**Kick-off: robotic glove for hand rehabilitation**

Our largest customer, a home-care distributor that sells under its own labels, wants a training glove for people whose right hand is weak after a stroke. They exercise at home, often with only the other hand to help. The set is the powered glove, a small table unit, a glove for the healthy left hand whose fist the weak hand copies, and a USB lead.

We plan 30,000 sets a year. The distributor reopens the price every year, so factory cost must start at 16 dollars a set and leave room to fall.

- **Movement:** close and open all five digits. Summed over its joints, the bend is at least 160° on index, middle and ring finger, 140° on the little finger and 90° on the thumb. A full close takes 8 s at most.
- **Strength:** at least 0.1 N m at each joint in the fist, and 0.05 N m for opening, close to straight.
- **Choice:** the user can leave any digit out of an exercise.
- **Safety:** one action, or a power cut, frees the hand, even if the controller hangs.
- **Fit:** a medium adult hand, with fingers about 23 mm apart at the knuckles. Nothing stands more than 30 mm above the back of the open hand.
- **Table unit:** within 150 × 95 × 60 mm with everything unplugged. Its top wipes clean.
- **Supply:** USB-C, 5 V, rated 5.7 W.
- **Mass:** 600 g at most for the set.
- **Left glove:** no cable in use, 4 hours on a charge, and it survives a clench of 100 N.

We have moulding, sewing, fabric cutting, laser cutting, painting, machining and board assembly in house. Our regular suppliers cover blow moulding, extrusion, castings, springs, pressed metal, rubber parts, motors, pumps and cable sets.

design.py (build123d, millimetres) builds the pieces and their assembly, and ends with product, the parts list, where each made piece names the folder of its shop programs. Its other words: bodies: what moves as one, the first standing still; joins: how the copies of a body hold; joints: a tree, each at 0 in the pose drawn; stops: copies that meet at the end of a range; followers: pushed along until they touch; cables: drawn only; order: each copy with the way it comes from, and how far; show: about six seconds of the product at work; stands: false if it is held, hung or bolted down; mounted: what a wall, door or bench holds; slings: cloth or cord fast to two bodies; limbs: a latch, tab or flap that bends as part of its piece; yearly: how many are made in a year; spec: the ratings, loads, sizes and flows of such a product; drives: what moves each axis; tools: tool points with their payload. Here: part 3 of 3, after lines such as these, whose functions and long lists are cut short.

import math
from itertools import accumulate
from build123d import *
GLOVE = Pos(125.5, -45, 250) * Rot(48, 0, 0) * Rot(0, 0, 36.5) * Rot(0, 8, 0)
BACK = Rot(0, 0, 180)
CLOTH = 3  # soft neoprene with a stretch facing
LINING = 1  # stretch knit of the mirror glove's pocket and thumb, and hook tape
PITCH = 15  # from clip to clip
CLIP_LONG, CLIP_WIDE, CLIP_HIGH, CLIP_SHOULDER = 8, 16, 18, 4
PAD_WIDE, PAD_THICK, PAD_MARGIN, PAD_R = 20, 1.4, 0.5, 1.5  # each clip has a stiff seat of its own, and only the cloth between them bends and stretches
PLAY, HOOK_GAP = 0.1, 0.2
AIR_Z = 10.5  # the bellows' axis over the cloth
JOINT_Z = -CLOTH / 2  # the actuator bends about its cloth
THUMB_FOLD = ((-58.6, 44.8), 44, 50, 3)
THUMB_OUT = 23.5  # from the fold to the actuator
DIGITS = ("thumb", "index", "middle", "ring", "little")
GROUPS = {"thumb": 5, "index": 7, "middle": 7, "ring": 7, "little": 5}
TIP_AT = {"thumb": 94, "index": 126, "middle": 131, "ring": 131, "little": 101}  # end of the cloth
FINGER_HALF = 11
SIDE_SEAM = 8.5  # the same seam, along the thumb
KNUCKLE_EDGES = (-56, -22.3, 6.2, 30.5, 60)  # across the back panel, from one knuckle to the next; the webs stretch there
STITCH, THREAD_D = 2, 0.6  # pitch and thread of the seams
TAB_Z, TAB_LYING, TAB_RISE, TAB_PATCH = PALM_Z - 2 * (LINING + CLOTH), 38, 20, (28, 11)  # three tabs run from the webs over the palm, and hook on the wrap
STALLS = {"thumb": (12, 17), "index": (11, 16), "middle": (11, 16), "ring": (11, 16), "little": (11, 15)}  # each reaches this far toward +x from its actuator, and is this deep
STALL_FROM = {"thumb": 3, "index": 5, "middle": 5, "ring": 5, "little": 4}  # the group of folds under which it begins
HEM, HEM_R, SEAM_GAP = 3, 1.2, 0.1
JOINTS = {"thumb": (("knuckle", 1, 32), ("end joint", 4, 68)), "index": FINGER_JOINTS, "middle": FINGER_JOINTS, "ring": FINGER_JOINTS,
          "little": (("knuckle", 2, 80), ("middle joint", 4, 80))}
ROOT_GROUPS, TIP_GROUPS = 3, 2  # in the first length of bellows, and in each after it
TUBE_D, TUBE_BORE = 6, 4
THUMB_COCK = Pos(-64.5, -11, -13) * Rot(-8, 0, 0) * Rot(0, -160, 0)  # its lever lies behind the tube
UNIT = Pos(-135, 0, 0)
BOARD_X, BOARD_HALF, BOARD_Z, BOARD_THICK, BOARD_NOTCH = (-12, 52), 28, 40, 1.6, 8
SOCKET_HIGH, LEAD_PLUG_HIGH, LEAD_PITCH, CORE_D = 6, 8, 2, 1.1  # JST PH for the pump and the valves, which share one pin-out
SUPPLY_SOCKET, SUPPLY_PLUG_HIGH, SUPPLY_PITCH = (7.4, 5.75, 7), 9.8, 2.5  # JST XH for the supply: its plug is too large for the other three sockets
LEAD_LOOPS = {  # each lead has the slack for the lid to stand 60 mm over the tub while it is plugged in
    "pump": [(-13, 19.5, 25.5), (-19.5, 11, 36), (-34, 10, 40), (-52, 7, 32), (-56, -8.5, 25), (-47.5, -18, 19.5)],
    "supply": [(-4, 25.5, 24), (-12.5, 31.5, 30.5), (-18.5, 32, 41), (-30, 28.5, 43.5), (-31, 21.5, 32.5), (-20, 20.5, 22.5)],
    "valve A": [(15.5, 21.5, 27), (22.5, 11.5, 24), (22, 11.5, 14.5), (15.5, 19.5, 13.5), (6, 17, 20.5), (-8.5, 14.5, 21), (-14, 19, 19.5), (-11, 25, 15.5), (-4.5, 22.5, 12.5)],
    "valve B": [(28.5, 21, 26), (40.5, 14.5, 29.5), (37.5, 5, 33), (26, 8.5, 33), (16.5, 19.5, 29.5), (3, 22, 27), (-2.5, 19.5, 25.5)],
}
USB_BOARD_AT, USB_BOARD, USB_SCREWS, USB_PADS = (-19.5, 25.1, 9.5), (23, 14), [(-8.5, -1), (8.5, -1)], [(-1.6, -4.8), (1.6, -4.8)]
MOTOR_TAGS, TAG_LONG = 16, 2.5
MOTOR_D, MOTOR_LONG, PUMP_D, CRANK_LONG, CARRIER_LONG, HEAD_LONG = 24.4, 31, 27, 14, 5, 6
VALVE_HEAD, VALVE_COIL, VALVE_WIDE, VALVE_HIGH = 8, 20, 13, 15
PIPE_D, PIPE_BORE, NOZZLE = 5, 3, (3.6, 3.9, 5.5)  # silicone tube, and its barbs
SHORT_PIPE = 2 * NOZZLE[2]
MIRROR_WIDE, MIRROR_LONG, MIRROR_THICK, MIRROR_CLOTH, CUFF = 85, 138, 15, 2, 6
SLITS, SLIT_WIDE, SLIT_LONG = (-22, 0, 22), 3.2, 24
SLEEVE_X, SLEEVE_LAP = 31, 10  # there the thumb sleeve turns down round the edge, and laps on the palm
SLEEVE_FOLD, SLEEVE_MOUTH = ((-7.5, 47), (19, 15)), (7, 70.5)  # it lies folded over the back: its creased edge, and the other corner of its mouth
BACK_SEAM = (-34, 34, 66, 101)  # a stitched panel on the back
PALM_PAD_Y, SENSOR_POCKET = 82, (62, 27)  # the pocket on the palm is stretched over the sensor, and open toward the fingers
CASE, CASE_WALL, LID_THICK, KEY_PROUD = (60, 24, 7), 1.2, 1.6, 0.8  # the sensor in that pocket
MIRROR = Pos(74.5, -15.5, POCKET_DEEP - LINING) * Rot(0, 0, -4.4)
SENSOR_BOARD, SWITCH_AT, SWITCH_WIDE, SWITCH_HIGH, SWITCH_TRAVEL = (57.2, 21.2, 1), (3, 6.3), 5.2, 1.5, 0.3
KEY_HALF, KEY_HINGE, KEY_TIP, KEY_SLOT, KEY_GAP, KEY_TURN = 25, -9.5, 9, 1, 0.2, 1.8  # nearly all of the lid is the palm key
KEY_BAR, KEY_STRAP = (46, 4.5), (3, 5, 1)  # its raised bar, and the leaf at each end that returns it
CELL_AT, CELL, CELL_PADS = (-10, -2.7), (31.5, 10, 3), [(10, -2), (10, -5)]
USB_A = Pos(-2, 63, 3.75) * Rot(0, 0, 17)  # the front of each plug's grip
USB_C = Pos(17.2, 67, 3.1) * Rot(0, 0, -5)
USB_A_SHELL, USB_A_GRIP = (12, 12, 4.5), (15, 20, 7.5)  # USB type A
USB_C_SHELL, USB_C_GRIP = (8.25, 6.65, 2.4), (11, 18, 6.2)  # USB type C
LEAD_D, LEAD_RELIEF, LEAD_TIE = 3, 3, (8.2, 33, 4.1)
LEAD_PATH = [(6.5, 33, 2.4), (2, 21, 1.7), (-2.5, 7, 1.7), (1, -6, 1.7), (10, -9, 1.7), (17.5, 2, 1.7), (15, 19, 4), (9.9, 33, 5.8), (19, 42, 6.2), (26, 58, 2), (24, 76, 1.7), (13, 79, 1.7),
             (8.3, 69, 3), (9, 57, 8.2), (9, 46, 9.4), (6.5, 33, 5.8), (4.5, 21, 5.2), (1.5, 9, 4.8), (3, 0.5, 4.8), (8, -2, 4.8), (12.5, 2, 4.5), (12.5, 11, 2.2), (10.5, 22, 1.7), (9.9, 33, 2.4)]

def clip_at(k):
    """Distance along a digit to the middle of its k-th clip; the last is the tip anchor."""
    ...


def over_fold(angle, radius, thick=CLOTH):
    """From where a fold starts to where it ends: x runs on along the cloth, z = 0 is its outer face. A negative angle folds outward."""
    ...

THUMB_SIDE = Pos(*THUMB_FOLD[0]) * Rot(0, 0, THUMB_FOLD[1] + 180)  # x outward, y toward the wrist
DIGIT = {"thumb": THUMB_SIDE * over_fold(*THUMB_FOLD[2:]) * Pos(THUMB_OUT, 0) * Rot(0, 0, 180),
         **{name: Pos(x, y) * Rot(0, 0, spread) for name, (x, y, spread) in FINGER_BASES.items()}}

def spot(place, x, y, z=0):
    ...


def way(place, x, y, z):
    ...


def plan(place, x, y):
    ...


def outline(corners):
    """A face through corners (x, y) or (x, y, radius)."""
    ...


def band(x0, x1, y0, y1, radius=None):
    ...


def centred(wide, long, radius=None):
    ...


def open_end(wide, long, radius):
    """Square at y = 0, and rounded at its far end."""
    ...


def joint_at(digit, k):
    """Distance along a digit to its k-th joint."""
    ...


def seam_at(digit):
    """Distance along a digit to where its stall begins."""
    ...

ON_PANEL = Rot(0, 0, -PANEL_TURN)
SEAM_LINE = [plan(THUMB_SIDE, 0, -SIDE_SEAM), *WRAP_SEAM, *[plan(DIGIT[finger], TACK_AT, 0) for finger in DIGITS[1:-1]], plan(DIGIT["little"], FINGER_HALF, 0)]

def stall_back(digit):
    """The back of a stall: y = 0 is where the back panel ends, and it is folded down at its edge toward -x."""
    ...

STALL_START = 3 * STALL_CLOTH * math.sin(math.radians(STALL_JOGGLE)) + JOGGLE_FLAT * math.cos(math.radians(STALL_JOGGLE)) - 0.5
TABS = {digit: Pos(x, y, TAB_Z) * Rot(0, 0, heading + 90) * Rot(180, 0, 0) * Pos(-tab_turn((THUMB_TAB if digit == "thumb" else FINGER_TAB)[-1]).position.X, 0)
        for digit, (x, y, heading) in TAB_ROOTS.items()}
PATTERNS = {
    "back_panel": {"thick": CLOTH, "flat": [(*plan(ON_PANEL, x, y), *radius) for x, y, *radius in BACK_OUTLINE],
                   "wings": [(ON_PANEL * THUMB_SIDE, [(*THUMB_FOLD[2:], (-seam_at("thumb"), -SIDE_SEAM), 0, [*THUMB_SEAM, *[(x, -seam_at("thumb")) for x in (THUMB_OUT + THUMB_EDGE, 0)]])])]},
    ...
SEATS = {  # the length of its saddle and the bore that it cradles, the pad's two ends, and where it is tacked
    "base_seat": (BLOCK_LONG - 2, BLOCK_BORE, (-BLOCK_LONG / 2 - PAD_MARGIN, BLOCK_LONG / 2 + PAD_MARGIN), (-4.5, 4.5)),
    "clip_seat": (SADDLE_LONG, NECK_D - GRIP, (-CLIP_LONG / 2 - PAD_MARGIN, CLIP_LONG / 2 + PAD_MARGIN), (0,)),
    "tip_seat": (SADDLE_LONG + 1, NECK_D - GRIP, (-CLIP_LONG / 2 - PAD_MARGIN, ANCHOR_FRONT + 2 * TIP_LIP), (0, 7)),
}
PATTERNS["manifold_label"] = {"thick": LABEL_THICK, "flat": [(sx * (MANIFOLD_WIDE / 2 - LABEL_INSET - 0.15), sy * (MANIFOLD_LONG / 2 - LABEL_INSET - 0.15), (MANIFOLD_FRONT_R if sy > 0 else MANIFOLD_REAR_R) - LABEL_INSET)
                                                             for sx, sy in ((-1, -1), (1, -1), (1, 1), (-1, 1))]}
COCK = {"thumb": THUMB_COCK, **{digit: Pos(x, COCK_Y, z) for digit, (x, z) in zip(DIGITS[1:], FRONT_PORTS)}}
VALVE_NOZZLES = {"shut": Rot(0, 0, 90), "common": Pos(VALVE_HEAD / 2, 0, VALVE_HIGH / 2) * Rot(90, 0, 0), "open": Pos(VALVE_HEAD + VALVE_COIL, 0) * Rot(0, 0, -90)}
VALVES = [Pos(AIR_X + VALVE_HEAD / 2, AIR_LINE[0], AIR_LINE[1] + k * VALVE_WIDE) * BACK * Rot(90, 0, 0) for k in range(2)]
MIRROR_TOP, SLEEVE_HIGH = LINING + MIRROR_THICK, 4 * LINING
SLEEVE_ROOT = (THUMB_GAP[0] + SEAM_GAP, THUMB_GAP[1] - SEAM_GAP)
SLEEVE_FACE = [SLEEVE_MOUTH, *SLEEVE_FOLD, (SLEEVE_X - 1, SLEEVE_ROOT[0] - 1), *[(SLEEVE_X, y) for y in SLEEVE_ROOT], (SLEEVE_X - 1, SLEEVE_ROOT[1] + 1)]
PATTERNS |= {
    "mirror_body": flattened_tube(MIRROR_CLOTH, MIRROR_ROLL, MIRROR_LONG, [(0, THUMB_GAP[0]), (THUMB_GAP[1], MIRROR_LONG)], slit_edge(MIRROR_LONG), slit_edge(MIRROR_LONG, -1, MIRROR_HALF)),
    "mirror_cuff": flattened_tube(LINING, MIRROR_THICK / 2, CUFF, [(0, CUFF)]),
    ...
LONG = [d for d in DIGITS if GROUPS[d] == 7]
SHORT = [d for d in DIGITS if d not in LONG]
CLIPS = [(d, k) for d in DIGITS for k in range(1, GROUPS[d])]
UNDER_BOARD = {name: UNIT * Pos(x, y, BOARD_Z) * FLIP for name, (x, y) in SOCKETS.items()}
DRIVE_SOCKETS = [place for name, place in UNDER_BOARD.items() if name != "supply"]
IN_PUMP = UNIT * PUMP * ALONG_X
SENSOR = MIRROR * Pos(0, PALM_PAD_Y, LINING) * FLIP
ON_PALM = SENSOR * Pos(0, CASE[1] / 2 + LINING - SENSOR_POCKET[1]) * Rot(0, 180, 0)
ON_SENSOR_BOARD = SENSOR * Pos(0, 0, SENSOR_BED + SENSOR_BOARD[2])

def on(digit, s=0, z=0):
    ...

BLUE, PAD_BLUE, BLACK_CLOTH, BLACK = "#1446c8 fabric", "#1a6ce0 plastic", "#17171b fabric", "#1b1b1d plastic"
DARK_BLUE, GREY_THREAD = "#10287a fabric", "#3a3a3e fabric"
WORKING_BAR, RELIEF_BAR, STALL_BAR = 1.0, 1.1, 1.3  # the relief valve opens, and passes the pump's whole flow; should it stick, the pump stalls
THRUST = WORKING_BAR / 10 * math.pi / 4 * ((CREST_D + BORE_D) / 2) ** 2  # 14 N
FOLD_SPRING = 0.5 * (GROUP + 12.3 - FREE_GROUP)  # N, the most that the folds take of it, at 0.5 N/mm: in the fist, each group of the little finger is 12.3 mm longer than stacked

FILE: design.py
# The other 10 N stretch the neoprene between the seats (66 mm2, 0.42 MPa) by 36 %. A long finger's 87 mm of free cloth so give the 31 mm that its back needs in the fist.
LEVER = (AIR_Z - JOINT_Z) / 1000  # from the push of the bellows to the pull of the cloth
STROKE_SECONDS = 3.5


def made(name, material, finish, folder=None, **more):
    return {name: {"folder": folder or name.lower().replace(" ", "_"), "material": material, "finish": finish, **more}}


def bought(name, what, material, finish, grams=None, **more):
    return {name: {"bought": what, "material": material, "finish": finish, **({"grams": grams} if grams else {}), **more}}


def copies(name, count, first=1):
    return [f"{name}-{k}" for k in range(first, first + count)]


AIR_PUMP = "diaphragm air pump, 370 brushed motor 5 V 3 W, 3 L/min, +130 to -60 kPa"
SOLENOID = "solenoid air valve 0520, 3/2, 5 V 1.2 W, -70 to +150 kPa"
BELLOWS = "bellows actuator for rehabilitation gloves, one blow moulding in TPU 70 Shore A, 17 mm, {} groups of four folds, closed tip, cuff 9 x 11, -70 to +150 kPa"
BRANCH = "barbed three-way branch for 3 mm tube, outlets 13 mm apart, {} inlet"
STOPCOCK = "venting stopcock, 90 degrees, opens its outlet to the room before it shuts off its inlet, barbs for 4 mm tube"
PALM_SWITCH = "tactile switch TL3342, 12 V 50 mA, 1.6 N"
USB_LEAD = "USB lead, A to C, 5 V 2 A, tied"
pieces = {}
for entry in [
    made("Wrist wrap", "fabric", BLACK_CLOTH), made("Hook tape", "fabric", BLACK_CLOTH), made("Hook patch", "fabric", BLACK_CLOTH),
    *[made(name, "fabric", BLUE) for name in ("Thumb tab", "Finger tab", "Back panel", "Thumb stall", "Index stall", "Long stall", "Little stall")],
    *[bought(f"{size} bellows {part}", BELLOWS.format(groups), "TPU", BLACK, flexible=True)
      for size, groups, parts in (("Long", 7, ("root", "middle", "tip")), ("Short", 5, ("root", "tip"))) for part in parts],
    *[made(name, "PP", PAD_BLUE) for name in ("Clip seat", "Tip seat")],
    *[made(name, "PP", BLACK) for name in ("Base seat", "Inlet nipple", "Inlet collar")],
    *[made(name, "ABS", BLACK) for name in ("Base block", "Clip", "Tip anchor", "Manifold base", "Manifold cover", "Distributor front", "Distributor rear",
                                            "Tub", "Air socket", "Sensor case", "Sensor lid")],
    made("Manifold label", "PC", "#2a2a2e plastic"), made("Hose plug", "acetal (POM)", BLACK),
    made("Rim", "ABS", "#c9cbcf paint"), made("Face panel", "acrylic", "#0c0c0d smoked plastic"), made("Pump sleeve", "foam", "dark grey foam"),
    made("Touch spring", "spring steel", "tin"),
    *[made(name, "FR4", "green") for name in ("Control board", "USB board", "Sensor board")],
    *[made(name, "fabric", "#232323 fabric", folder) for name, folder in (("Mirror glove body", "mirror_body"), ("Sensor pocket", None))],
    *[made(name, "fabric", BLACK_CLOTH, folder) for name, folder in (("Mirror glove cuff", "mirror_cuff"), ("Mirror glove gusset", "finger_gusset"),
                                                                     ("Mirror glove strap", "mirror_strap"), ("Mirror glove thumb", "thumb_sleeve"))],
    bought("Stopcock body", STOPCOCK, "PC", "#d8d8dc plastic", 0.7), bought("Stopcock lever", STOPCOCK, "acetal (POM)", "white plastic", 0.8),
    bought("Thumb stopcock body", STOPCOCK + ", dark", "PC", "#3a3a40 plastic", 0.7), bought("Thumb stopcock lever", STOPCOCK + ", dark", "acetal (POM)", "#3a3a40 plastic", 0.8),
    *[bought(name, f"soft polyurethane tube 4 x 6, cut for the {name.lower()}", "TPU", "black rubber", flexible=True, tube=TUBE_D)
      for name in ("Link tube", *[f"{d.title()} tube" for d in DIGITS], "Thumb loop tube", "Hose")],
    *[bought(name, f"silicone tube 3 x 5, cut for the {name.lower()}", "silicone", "#e4e4e0 rubber", flexible=True, tube=PIPE_D)
      for name in ("Short tube", "Suction tube", "Delivery tube")],
    bought("Pump motor", AIR_PUMP, "steel DC01", "zinc steel", 46), bought("Pump tie screw", AIR_PUMP, "steel", "blackened steel", 0.3),
    bought("Pump diaphragm", AIR_PUMP, "rubber EPDM", "black rubber", 1),
    *[bought(name, AIR_PUMP, "acetal (POM)", "#f0eee4 plastic", grams)
      for name, grams in (("Pump crank housing", 3.3), ("Pump eccentric", 0.3), ("Pump rocker", 0.5), ("Pump cup carrier", 2.2), ("Pump head", 4.5))],
    bought("Solenoid valve head", SOLENOID, "PBT-GF30", "white plastic", 2), bought("Solenoid valve frame", SOLENOID, "steel DC01", "zinc steel", 5),
    bought("Solenoid valve coil", SOLENOID, "copper", "#2a55b0 plastic", 8),
    bought("Delivery branch", BRANCH.format("straight"), "PP", "white plastic", 0.5), bought("Suction branch", BRANCH.format("side"), "PP", "white plastic", 0.5),
    bought("Relief valve", "in-line air relief valve, elbow, opens at 100 kPa, 3 L/min at 110 kPa, barbs for 3 mm tube", "acetal (POM)", "white plastic", 1.5),
    bought("Display", "LED display, two digits, 0.56 inch, common cathode", "PBT-GF30", "#303030 plastic", 3.5),
    bought("Lead socket", "JST PH header B2B-PH-K, 2 A", "PA6", "white plastic", 0.15), bought("Lead plug", "JST PH plug PHR-2, 2 A", "PA6", "white plastic", 0.15),
    bought("Supply socket", "JST XH header B2B-XH-A, 3 A", "PA6", "white plastic", 0.3), bought("Supply plug", "JST XH plug XHP-2, 3 A", "PA6", "white plastic", 0.25),
    bought("Palm switch body", PALM_SWITCH, "PA6", "black plastic"), bought("Palm switch button", PALM_SWITCH, "brass C260", "brass"),
    bought("Cell", "lithium polymer pouch cell 301030, 3.7 V, 70 mAh, two leads, with a protection board that has its own thermistor", "foil pouch, lithium polymer", "silver foil", 2),
    *[bought(name, USB_LEAD, "PVC", "white plastic", grams) for name, grams in (("USB-A grip", 3.4), ("USB-C grip", 1.8), ("Lead tie", 0.1))],
    bought("USB-A shell", USB_LEAD, "stainless steel 304", "nickel", 1.3), bought("USB-C shell", USB_LEAD, "stainless steel 304", "nickel", 0.4),
    {"Case screw": {"bought": "TAPPING 2.9x9.5"}, "Board screw": {"bought": "TAPPING 2.2x6.5"}, "Manifold screw": {"bought": "TAPPING 2.2x6.5"},
     "Foot": {"bought": "FOOT 10x2"}, "Pump bumper": {"bought": "FOOT 10x2"}, "Plug O-ring": {"bought": "ORING 4x1.5"}},
]:
    pieces |= entry

bodies, joints, limbs, drives, stops, flows, tools, FIST = {"hand": []}, [], [], [], [], [], [], {}
joins = [["Back panel-1", "Wrist wrap-1", "sew"], ["Hook tape-1", "Wrist wrap-1", "sew"]]  # the tape is sewn to one palm flap, and hooks on the other
TAB_PARTS, PATCHES = ["Thumb tab-1", *copies("Finger tab", 2)], copies("Hook patch", 3)
joins += [[tab, web, "sew"] for tab, web in zip(TAB_PARTS, ("Back panel-1", "index knuckle", "middle knuckle"))]
joins += [[patch, tab, "sew"] for patch, tab in zip(PATCHES, TAB_PARTS)]
joins += [[patch, "Wrist wrap-1", "glue"] for patch in PATCHES]  # hook and loop, which peels open
slings = [["Back panel-1", "hand", "thumb knuckle"], *[[tab, "hand", f"{digit} knuckle"] for tab, digit in zip(TAB_PARTS[1:], LONG)]]
OUT = way(GLOVE, 0, 0, 1)
FORWARD = way(GLOVE, 0, 1, 0)


def put(names, direction, travel=30):
    return {"put": names if isinstance(names, list) else [names], "from": direction, "travel": travel}


def laid(name):
    """A soft tube is not threaded, but bent by hand and pushed on at both ends"""
    return {"put": [name], "in_place": "threaded"}


sewing = [{"put": ["Wrist wrap-1"]}, put("Hook tape-1", -FORWARD, 50), put("Back panel-1", OUT)]
fitting, piping, cocks = [], [], {}
for n, digit in enumerate(DIGITS, 1):
    title, last, up, along = digit.title(), GROUPS[digit], way(on(digit), 0, 0, 1), way(on(digit), 0, 1, 0)
    numbers = [CLIPS.index((digit, k)) + 1 for k in range(1, last)]
    seats = [f"Base seat-{n}", *[f"Clip seat-{k}" for k in numbers], f"Tip seat-{n}"]
    caps = [f"Base block-{n}", *[f"Clip-{k}" for k in numbers], f"Tip anchor-{n}"]
    lengths = [f"Long bellows {part}-{n - 1}" for part in ("root", "middle", "tip")] if digit in LONG else [f"Short bellows {part}-{SHORT.index(digit) + 1}" for part in ("root", "tip")]
    ends, starts = [0, *range(ROOT_GROUPS, last + 1, TIP_GROUPS)], [group for _, group, _ in JOINTS[digit]] + [last + 1]
    tip = f"Long stall-{n - 2}" if digit in LONG[1:] else f"{title} stall-1"
    nipple, collar, feed = f"Inlet nipple-{n}", f"Inlet collar-{n}", f"{title} tube-1"
    cocks[digit] = barrel, lever = ("Thumb stopcock body-1", "Thumb stopcock lever-1") if digit == "thumb" else (f"Stopcock body-{n - 1}", f"Stopcock lever-{n - 1}")
    knuckle = "Back panel-1" if digit == "thumb" else f"{digit} knuckle"

    joins += [[cap, pad_under, "snap"] for cap, pad_under in zip(caps, seats)]
    joins += [[pad_under, "Back panel-1" if k < starts[0] else knuckle if k < STALL_FROM[digit] else tip, "sew"] for k, pad_under in enumerate(seats)]
    joins += [[tip, knuckle, "sew"], [seats[0], "Wrist wrap-1", "sew"], [lengths[0], nipple, "press"], [feed, nipple, "press"], [feed, collar, "press"], [feed, barrel, "press"]]
    parent = "hand"
    for k, (joint, group, angle) in enumerate(JOINTS[digit]):
        name, at, carried = f"{digit} {joint}", on(digit, joint_at(digit, k), JOINT_Z), caps[group:starts[k + 1]] + seats[group:starts[k + 1]]
        hinge, FIST[name] = {"name": name, "at": at.position, "axis": way(at, -1, 0, 0), "range": [0, angle]}, angle
        if name == knuckle:
            root = plan(ON_PANEL * DIGIT[digit], 0, joint_at(digit, 0))[1]
            limbs.append({**hinge, "of": "Back panel-1", "box": [(KNUCKLE_EDGES[n - 2], root, -2 * CLOTH), (KNUCKLE_EDGES[n - 1], root + 4 * PITCH, CLOTH)], "with": carried + [lengths[1], tip]})
        else:
            bodies[name] = carried + lengths[k + 1:k + 2] + [tip] * (k == 0)
            joints.append({**hinge, "type": "hinge", "on": parent, "moves": name, "flexes": lengths[k]})
        drives.append({"joint": name, "by": lengths[k:k + 2] if name == knuckle else [lengths[k], caps[group]], "rated": round((THRUST - FOLD_SPRING) * LEVER, 3), "peak": round(THRUST * RELIEF_BAR / WORKING_BAR * LEVER, 3),
                       "speed": round(angle / STROKE_SECONDS)})
        slings += [[lengths[k], parent, name]] + [[tip, parent, name]] * (k == len(JOINTS[digit]) - 1)
        joins += [[lengths[k], cap, "press"] for cap in caps[max(ends[k], 1):ends[k + 1] + 1]]  # a neck is only shut in its clip, between two folds or by the fork
        parent = name
    tools.append({"on": caps[-1], "at": on(digit, clip_at(last), CLIP_HIGH).position, "payload_kg": 0.05})

    valve, cock = f"{digit} valve", GLOVE * COCK[digit]
    bodies[valve] = [lever]
    joints.append({"name": valve, "type": "hinge", "on": "hand", "moves": valve, "at": cock.position, "axis": way(cock, 0, 0, 1), "range": [0, 90], "holds_by": [lever, barrel]})
    stops += [{"joint": valve, "at": angle, "between": [lever, barrel]} for angle in (0, 90)]
    flows.append({"of": "air", "bar": WORKING_BAR, "in": spot(UNIT * VALVES[0] * VALVE_NOZZLES["common"], 0, SHORT_PIPE / 2), "out": on(digit, clip_at(last) - CLIP_LONG, AIR_Z).position, "open": {valve: 0}, "shut": {valve: 90}, "bore": 1.5})

    sewing += [put(tip, along), put(seats, up)]
    fitting += [{"group": f"{digit} bellows", "steps": [{"put": lengths}, put(nipple, -along)]}, put(f"@{digit} bellows", up), *[put(cap, up) for cap in caps[1:]]]
    piping += [laid(feed), {"put": [collar], "along": feed}, put(caps[0], up)]

PUMP_PARTS = [f"Pump {name}-1" for name in ("motor", "crank housing", "eccentric", "rocker", "cup carrier", "diaphragm", "head")] + copies("Pump tie screw", 3)
VALVE_PARTS = [[f"Solenoid valve {name}-{k}" for name in ("head", "frame", "coil")] for k in (1, 2)]
BOARD_SOCKETS, BOARD_PLUGS = ([*copies(f"Lead {half}", len(DRIVE_SOCKETS)), f"Supply {half}-1"] for half in ("socket", "plug"))
MIRROR_CLOTHS = [f"Mirror glove {name}-1" for name in ("body", "cuff", "strap", "thumb")] + copies("Mirror glove gusset", 3) + ["Sensor pocket-1"]
SWITCH_PARTS = ["Palm switch body-1", "Palm switch button-1"]
bodies["palm switch"] = SWITCH_PARTS[1:]
joints.append({"name": "palm switch", "type": "slide", "on": "hand", "moves": "palm switch", "at": spot(ON_SENSOR_BOARD, *SWITCH_AT, SWITCH_HIGH), "axis": way(SENSOR, 0, 0, -1), "range": [0, SWITCH_TRAVEL]})
limbs.append({"name": "palm key", "of": "Sensor lid-1", "box": [(-KEY_HALF - 0.3, KEY_HINGE - 0.2, -CASE[2]), (KEY_HALF + 0.3, KEY_TIP + 0.3, CASE[2])],
              "at": spot(SENSOR, 0, KEY_HINGE, CASE[2] + KEY_STRAP[2] / 2), "axis": way(SENSOR, -1, 0, 0), "range": [0, KEY_TURN]})
LEAD_PARTS = ["USB-A grip-1", "USB-C grip-1", "USB-A shell-1", "USB-C shell-1", "Lead tie-1"]

TUBE_ENDS = {**{f"Link tube-{k}": ("Distributor front-1", f"Stopcock body-{k}") for k in range(1, 5)},
             "Thumb loop tube-1": ("Distributor rear-1", "Thumb stopcock body-1"), "Hose-1": ("Distributor rear-1", "Hose plug-1"),
             **{f"Short tube-{k}": ("Delivery branch-1", f"Solenoid valve head-{k}") for k in (1, 2)}, **{f"Short tube-{k + 2}": ("Suction branch-1", f"Solenoid valve frame-{k}") for k in (1, 2)},
             "Short tube-5": ("Solenoid valve head-1", "Air socket-1"), "Short tube-6": ("Delivery branch-1", "Relief valve-1"),
             "Suction tube-1": ("Pump head-1", "Suction branch-1"), "Delivery tube-1": ("Pump head-1", "Relief valve-1")}
joins += [[name, end, "press"] for name, ends in TUBE_ENDS.items() for end in ends]
joins += [["Distributor front-1", "Distributor rear-1", "weld"], ["Manifold base-1", "Wrist wrap-1", "glue"], ["Manifold label-1", "Manifold cover-1", "glue"],
          ["Hose plug-1", "Tub-1", "snap"], ["Face panel-1", "Rim-1", "glue"], ["Pump sleeve-1", "Pump motor-1", "glue"], ["Air socket-1", "Tub-1", "glue"],
          *[[parts[1], "Tub-1", "glue"] for parts in VALVE_PARTS], *[[foot, "Tub-1", "glue"] for foot in copies("Foot", 4) + copies("Pump bumper", 2)],  # adhesive tape, which peels off for a repair
          *[[name, "Control board-1", "solder"] for name in ["Display-1", *copies("Touch spring", 3), *BOARD_SOCKETS]],
          *[[plug, socket, "press"] for plug, socket in zip(BOARD_PLUGS, BOARD_SOCKETS)],  # their friction lock
          *[[name, MIRROR_CLOTHS[0], "sew"] for name in MIRROR_CLOTHS[1:]], ["Cell-1", "Sensor board-1", "glue"], [SWITCH_PARTS[0], "Sensor board-1", "solder"], ["Sensor lid-1", "Sensor case-1", "weld"],
          ["Sensor case-1", MIRROR_CLOTHS[0], "glue"]]

X, Y, Z = Vector(1, 0, 0), Vector(0, 1, 0), Vector(0, 0, 1)
MIRROR_Y = way(MIRROR, 0, 1, 0)
order = [
    *sewing, put(PATCHES, -OUT), put(TAB_PARTS[1:], -OUT, 55), put(TAB_PARTS[0], -OUT, 55), *fitting,
    {"group": "distributor", "steps": [{"put": ["Distributor front-1"]}, put("Distributor rear-1", -FORWARD), put(copies("Link tube", 4), FORWARD),
                                       put(["Thumb loop tube-1", "Hose-1"], -FORWARD, 10)]},
    {"group": "manifold", "steps": [{"put": ["Manifold base-1"]}, put("@distributor", OUT), put("Manifold cover-1", OUT), put(copies("Manifold screw", 2), -OUT),
                                    put("Manifold label-1", OUT), *[put(list(cocks[digit]), FORWARD) for digit in DIGITS[1:]],
                                    put(list(cocks["thumb"]), way(GLOVE * THUMB_COCK, 0, 1, 0), 8)]},
    put("@manifold", OUT), *piping,
    {"group": "air system", "steps": [{"put": VALVE_PARTS[0]}, put(VALVE_PARTS[1], Z), put(copies("Short tube", 2), X), put(copies("Short tube", 2, 3), -X), put("Short tube-5", Y),
                                      put("Delivery branch-1", X), put("Suction branch-1", -X), put("Air socket-1", Y), put("Short tube-6", X), put("Relief valve-1", X)]},
    {"group": "pump", "steps": [{"put": PUMP_PARTS}, put("Pump sleeve-1", -X)]},
    {"group": "lid", "steps": [{"put": ["Control board-1"]}, put(["Display-1", *copies("Touch spring", 3)], Z), put(BOARD_SOCKETS, -Z), put("Rim-1", Z),
                               put(copies("Board screw", 4), -Z), put(BOARD_PLUGS, -Z)]},  # the leads reach the lid while it is held over the open tub
    {"group": "pump unit", "steps": [{"put": ["Tub-1"]}, {"put": ["USB board-1"], "path": [Z * 0.5, Y * -2, Z * 45]}, put(copies("Board screw", 2, 5), Z, 45), put(copies("Pump bumper", 2), Z, 50),
                                     put("@air system", Z, 50), put("@pump", Z, 50), laid("Suction tube-1"), laid("Delivery tube-1"), put("@lid", Z),
                                     put(copies("Case screw", 4), -Z, 45), put(copies("Foot", 4), -Z), put("Face panel-1", Z)]},
    {"group": "plug", "steps": [{"put": ["Hose plug-1"]}, put("Plug O-ring-1", -Y, 8)]}, put("@plug", -Y), put("@pump unit", -Y, 60),
    {"group": "sensor", "steps": [{"put": ["Sensor board-1"]}, put(SWITCH_PARTS, -Z), put("Cell-1", -Z), put("Sensor case-1", Z), put("Sensor lid-1", -Z)]},
    {"group": "mirror glove", "steps": [{"put": MIRROR_CLOTHS[:1]}, put("Sensor pocket-1", -Z), put("Mirror glove thumb-1", way(MIRROR, 1, 0, 0), 60), put("Mirror glove strap-1", -Z),
                                        put(copies("Mirror glove gusset", 3), MIRROR_Y), put("Mirror glove cuff-1", -MIRROR_Y), put("@sensor", MIRROR_Y, 80)]},
    put("@mirror glove", -Y, 60), put(LEAD_PARTS, Z),
]


def run(points, leaves=None, arrives=None, body="hand"):
    """A cord through points, each with the heading that its neighbours give it."""
    headings = [leaves or points[1] - points[0], *[b - a for a, b in zip(points, points[2:])], arrives or points[-1] - points[-2]]
    return [[body, point, heading.normalized()] for point, heading in zip(points, headings)]


def lead(socket, ends, arrives, pitch=LEAD_PITCH, high=LEAD_PLUG_HIGH):
    """The red and the black core of a lead, from its plug under the control board."""
    return [{"d": CORE_D, "finish": f"{colour} plastic",
             "through": run([spot(UNDER_BOARD[socket], side * pitch / 2, 0, high), *[spot(UNIT, x, y, z + side * (CORE_D + PLAY) / 2) for x, y, z in LEAD_LOOPS[socket]], end], -Z, arrives)}
            for colour, side, end in zip(("red", "black"), (-1, 1), ends)]


def zigzag():
    """The thread of the seam between the wrap and the web of the thumb."""
    fold = spot(THUMB_SIDE * over_fold(THUMB_FOLD[2] / 2, THUMB_FOLD[3]), 0, -SIDE_SEAM)
    seam = Wire.make_polygon([*[spot(DIGIT["thumb"], x, SIDE_SEAM) for x in (PAD_WIDE / 2, THUMB_OUT)], fold, *SEAM_LINE[:3]], close=False)
    count = round(seam.length / STITCH)
    places = [(seam @ (k / count), seam % (k / count), (-1) ** k * STITCH / 2) for k in range(1, count)]
    return {"d": THREAD_D, "finish": "black fabric",
            "through": [["hand", spot(GLOVE, *(at + along.cross(Z).normalized() * aside + Z * THREAD_D / 2)), way(GLOVE, *along)] for at, along, aside in places]}


def stitching(place, face, finish, keep=lambda point: True, body="hand"):
    """A line of stitches round a face, or along the part of its edge that is kept."""
    edge = face.outer_wire()
    count = round(edge.length / STITCH)
    points = [edge @ (k / count) for k in range(count)]
    start = next((k for k, point in enumerate(points) if not keep(point)), 0)
    return {"d": THREAD_D, "finish": finish, "through": run([spot(place, p.X, p.Y, THREAD_D / 2) for p in points[start:] + points[:start] if keep(p)], body=body)}


def stall_stitching(digit):
    """The seams of a stall: on its back, in front of the tip seat and beside it, and along the top of its sides, in one run for each link."""
    start, inner, out = seam_at(digit), STALLS[digit][0], THREAD_D / 2
    links = [(f"{digit} {joint}", joint_at(digit, k) - start) for k, (joint, _, _) in enumerate(JOINTS[digit])]
    (behind, _), (last, bend) = links[-2:]
    covered = clip_at(GROUPS[digit]) + SEATS["tip_seat"][2][1] - start
    sides = Pos((inner - FINGER_HALF) / 2, 0) * outline(open_end(inner + FINGER_HALF + THREAD_D, TIP_AT[digit] - start + out, (inner + FINGER_HALF) / 2))
    rear = STALL_START + STITCH
    runs = [(last, lambda p: p.Y > max(bend, rear)), *[(behind, lambda p, side=side: rear < p.Y < bend and p.X * side > 0) for side in (-1, 1) if bend > rear + 3 * STITCH]]
    return [stitching(on(digit, start), offset(outline(stall_back(digit)), -HEM / 2).face(), DARK_BLUE, lambda p: p.Y > covered + THREAD_D or p.X > FINGER_HALF and p.Y > max(bend, rear), last),
            *[stitching(on(digit, start, -HEM - THREAD_D), sides, DARK_BLUE, keep, body) for body, keep in runs]]


def flap_stitching(side, folds):
    """Round the free edges of one of the wrap's flaps."""
    for angle, radius, _, length, corners in folds:
        flap = side * over_fold(angle, radius)
        side = flap * Pos(length, 0)
    return stitching(GLOVE * flap, offset(outline(corners), -HEM).face(), GREY_THREAD, lambda p: p.X > HEM + 1)


# One rail: 5 V, 2 A from the USB-C socket, over the supply lead to J1 (JST XH, 3 A) and a 1.5 A resettable fuse. 1.1 mm cores (26 AWG) and the drives' JST PH plugs bear 2 A.
# Pump motor, 0.6 A, and 1.3 A at a sudden start, so the controller starts it on 45 % pulses: low-side switch Q1, pump lead on J2. Valve A and valve B, 0.24 A each: Q2 and Q3, their leads on J3 and J4.
# Closing: the pump and valve A on, 0.84 A. Opening: the pump and valve B. Holding: the pump off, and that valve still on. Strokes are timed, with no encoder or brake.
# The relief valve sets the pressure. Suction ends at the pump's -60 kPa, and the bars on the clips then stop each digit straight.
# The power key toggles a touch chip of its own, U3, whose high-side switch Q5 (5 A) cuts the rail of all three, whatever the controller does.
# The glove is then open to the room, as in a power cut: air passes either way through the open ports of valve A and valve B, and not through the pump.
# Touch keys, display, buzzer and 433 MHz receiver sit on the control board. The mirror glove has its own rail, 3.7 V and 15 mA from its cell; its transmitter sleeps between messages.
cables = [
    *lead("pump", [spot(IN_PUMP, side * MOTOR_TAGS / 2, 0, -MOTOR_LONG - TAG_LONG) for side in (1, -1)], X),
    *lead("supply", [spot(UNIT * Pos(*USB_BOARD_AT), x, y, BOARD_THICK) for x, y in USB_PADS], -Z, SUPPLY_PITCH, SUPPLY_PLUG_HIGH),
    *[core for name, valve in zip(("valve A", "valve B"), VALVES) for core in lead(name, [spot(UNIT * valve, VALVE_HEAD + VALVE_COIL / 2, y, 7) for y in (-1, 1)], -Y)],
    *[{"d": 0.8, "finish": f"{colour} plastic", "through": [["hand", spot(ON_SENSOR_BOARD, CELL_AT[0] + CELL[0] / 2, y, 3), way(SENSOR, 1, 0, 0)], ["hand", spot(ON_SENSOR_BOARD, x, y), Z]]}
      for colour, (x, y) in zip(("red", "black"), CELL_PADS)],
    {"d": LEAD_D, "finish": "white plastic",
     "through": run([spot(USB_A, 0, -USB_A_GRIP[1] - LEAD_RELIEF), *map(Vector, LEAD_PATH), spot(USB_C, 0, -USB_C_GRIP[1] - LEAD_RELIEF)], way(USB_A, 0, -1, 0), way(USB_C, 0, 1, 0))},
    zigzag(), *[seam for digit in DIGITS for seam in stall_stitching(digit)], *[flap_stitching(*wing) for wing in PATTERNS["wrist_wrap"]["wings"]],
    *[stitching(GLOVE * place * Pos(-TAB_LYING / 2, 0), outline(centred(TAB_PATCH[0] - HEM, TAB_PATCH[1] - HEM, 2.5)), DARK_BLUE) for place in TABS.values()],
    *[stitching(MIRROR * Pos(x, MIRROR_LONG, MIRROR_TOP) * BACK, outline(open_end(SLIT_WIDE + HEM, SLIT_LONG + HEM / 2, HEM)), GREY_THREAD, lambda p: p.Y > HEM) for x in SLITS],
    stitching(ON_PALM * Rot(0, 180, 0) * Pos(0, 0, LINING), outline(open_end(SENSOR_POCKET[0] + HEM, SENSOR_POCKET[1] + HEM / 2, 5.5)), GREY_THREAD, lambda p: p.Y > 1),
    stitching(MIRROR * Pos(0, 0, MIRROR_TOP), outline(band(*BACK_SEAM, 2)), GREY_THREAD, lambda p: p.Y > SLEEVE_MOUTH[1] + HEM or not 0 < p.X < SLEEVE_X),
    stitching(MIRROR * Pos(0, 0, MIRROR_TOP + SLEEVE_HIGH), offset(outline(SLEEVE_FACE[:3] + [(SLEEVE_X, y) for y in SLEEVE_ROOT]), -HEM).face(), GREY_THREAD, lambda p: p.X < SLEEVE_X - HEM - 1),
]

OPEN = dict.fromkeys(FIST, 0)
product = {
    "name": "Pneumatic hand rehabilitation glove",
    "yearly": 30000,
    "pieces": pieces,
    "bodies": bodies,
    "joins": joins,
    "joints": joints,
    "stops": stops,
    "limbs": limbs,
    "followers": [{"joint": "palm switch", "between": [SWITCH_PARTS[1], "palm key"], "toward": -1}],
    "slings": slings,
    "drives": drives,
    "tools": tools,
    "cables": cables,
    "order": order,
    "stands": False,
    "mounted": ["Wrist wrap-1"],
    "show": [{"move": {"palm key": KEY_TURN}, "seconds": 0.2}, {"move": FIST, "seconds": 2}, {"move": {"palm key": 0, **OPEN}, "seconds": 1.5}, {"move": {"little valve": 90}, "seconds": 0.5},
             {"move": {name: 0.6 * angle for name, angle in FIST.items() if not name.startswith("little")}, "seconds": 1.1}, {"move": OPEN, "seconds": 1},
             {"move": {"little valve": 0}, "seconds": 0.5}],
    "spec": {"grams": 534, "volts": 5, "watts": 5.7, "flows": flows, "loads": [{"in": "Distributor front-1", "bar": STALL_BAR}]},
}
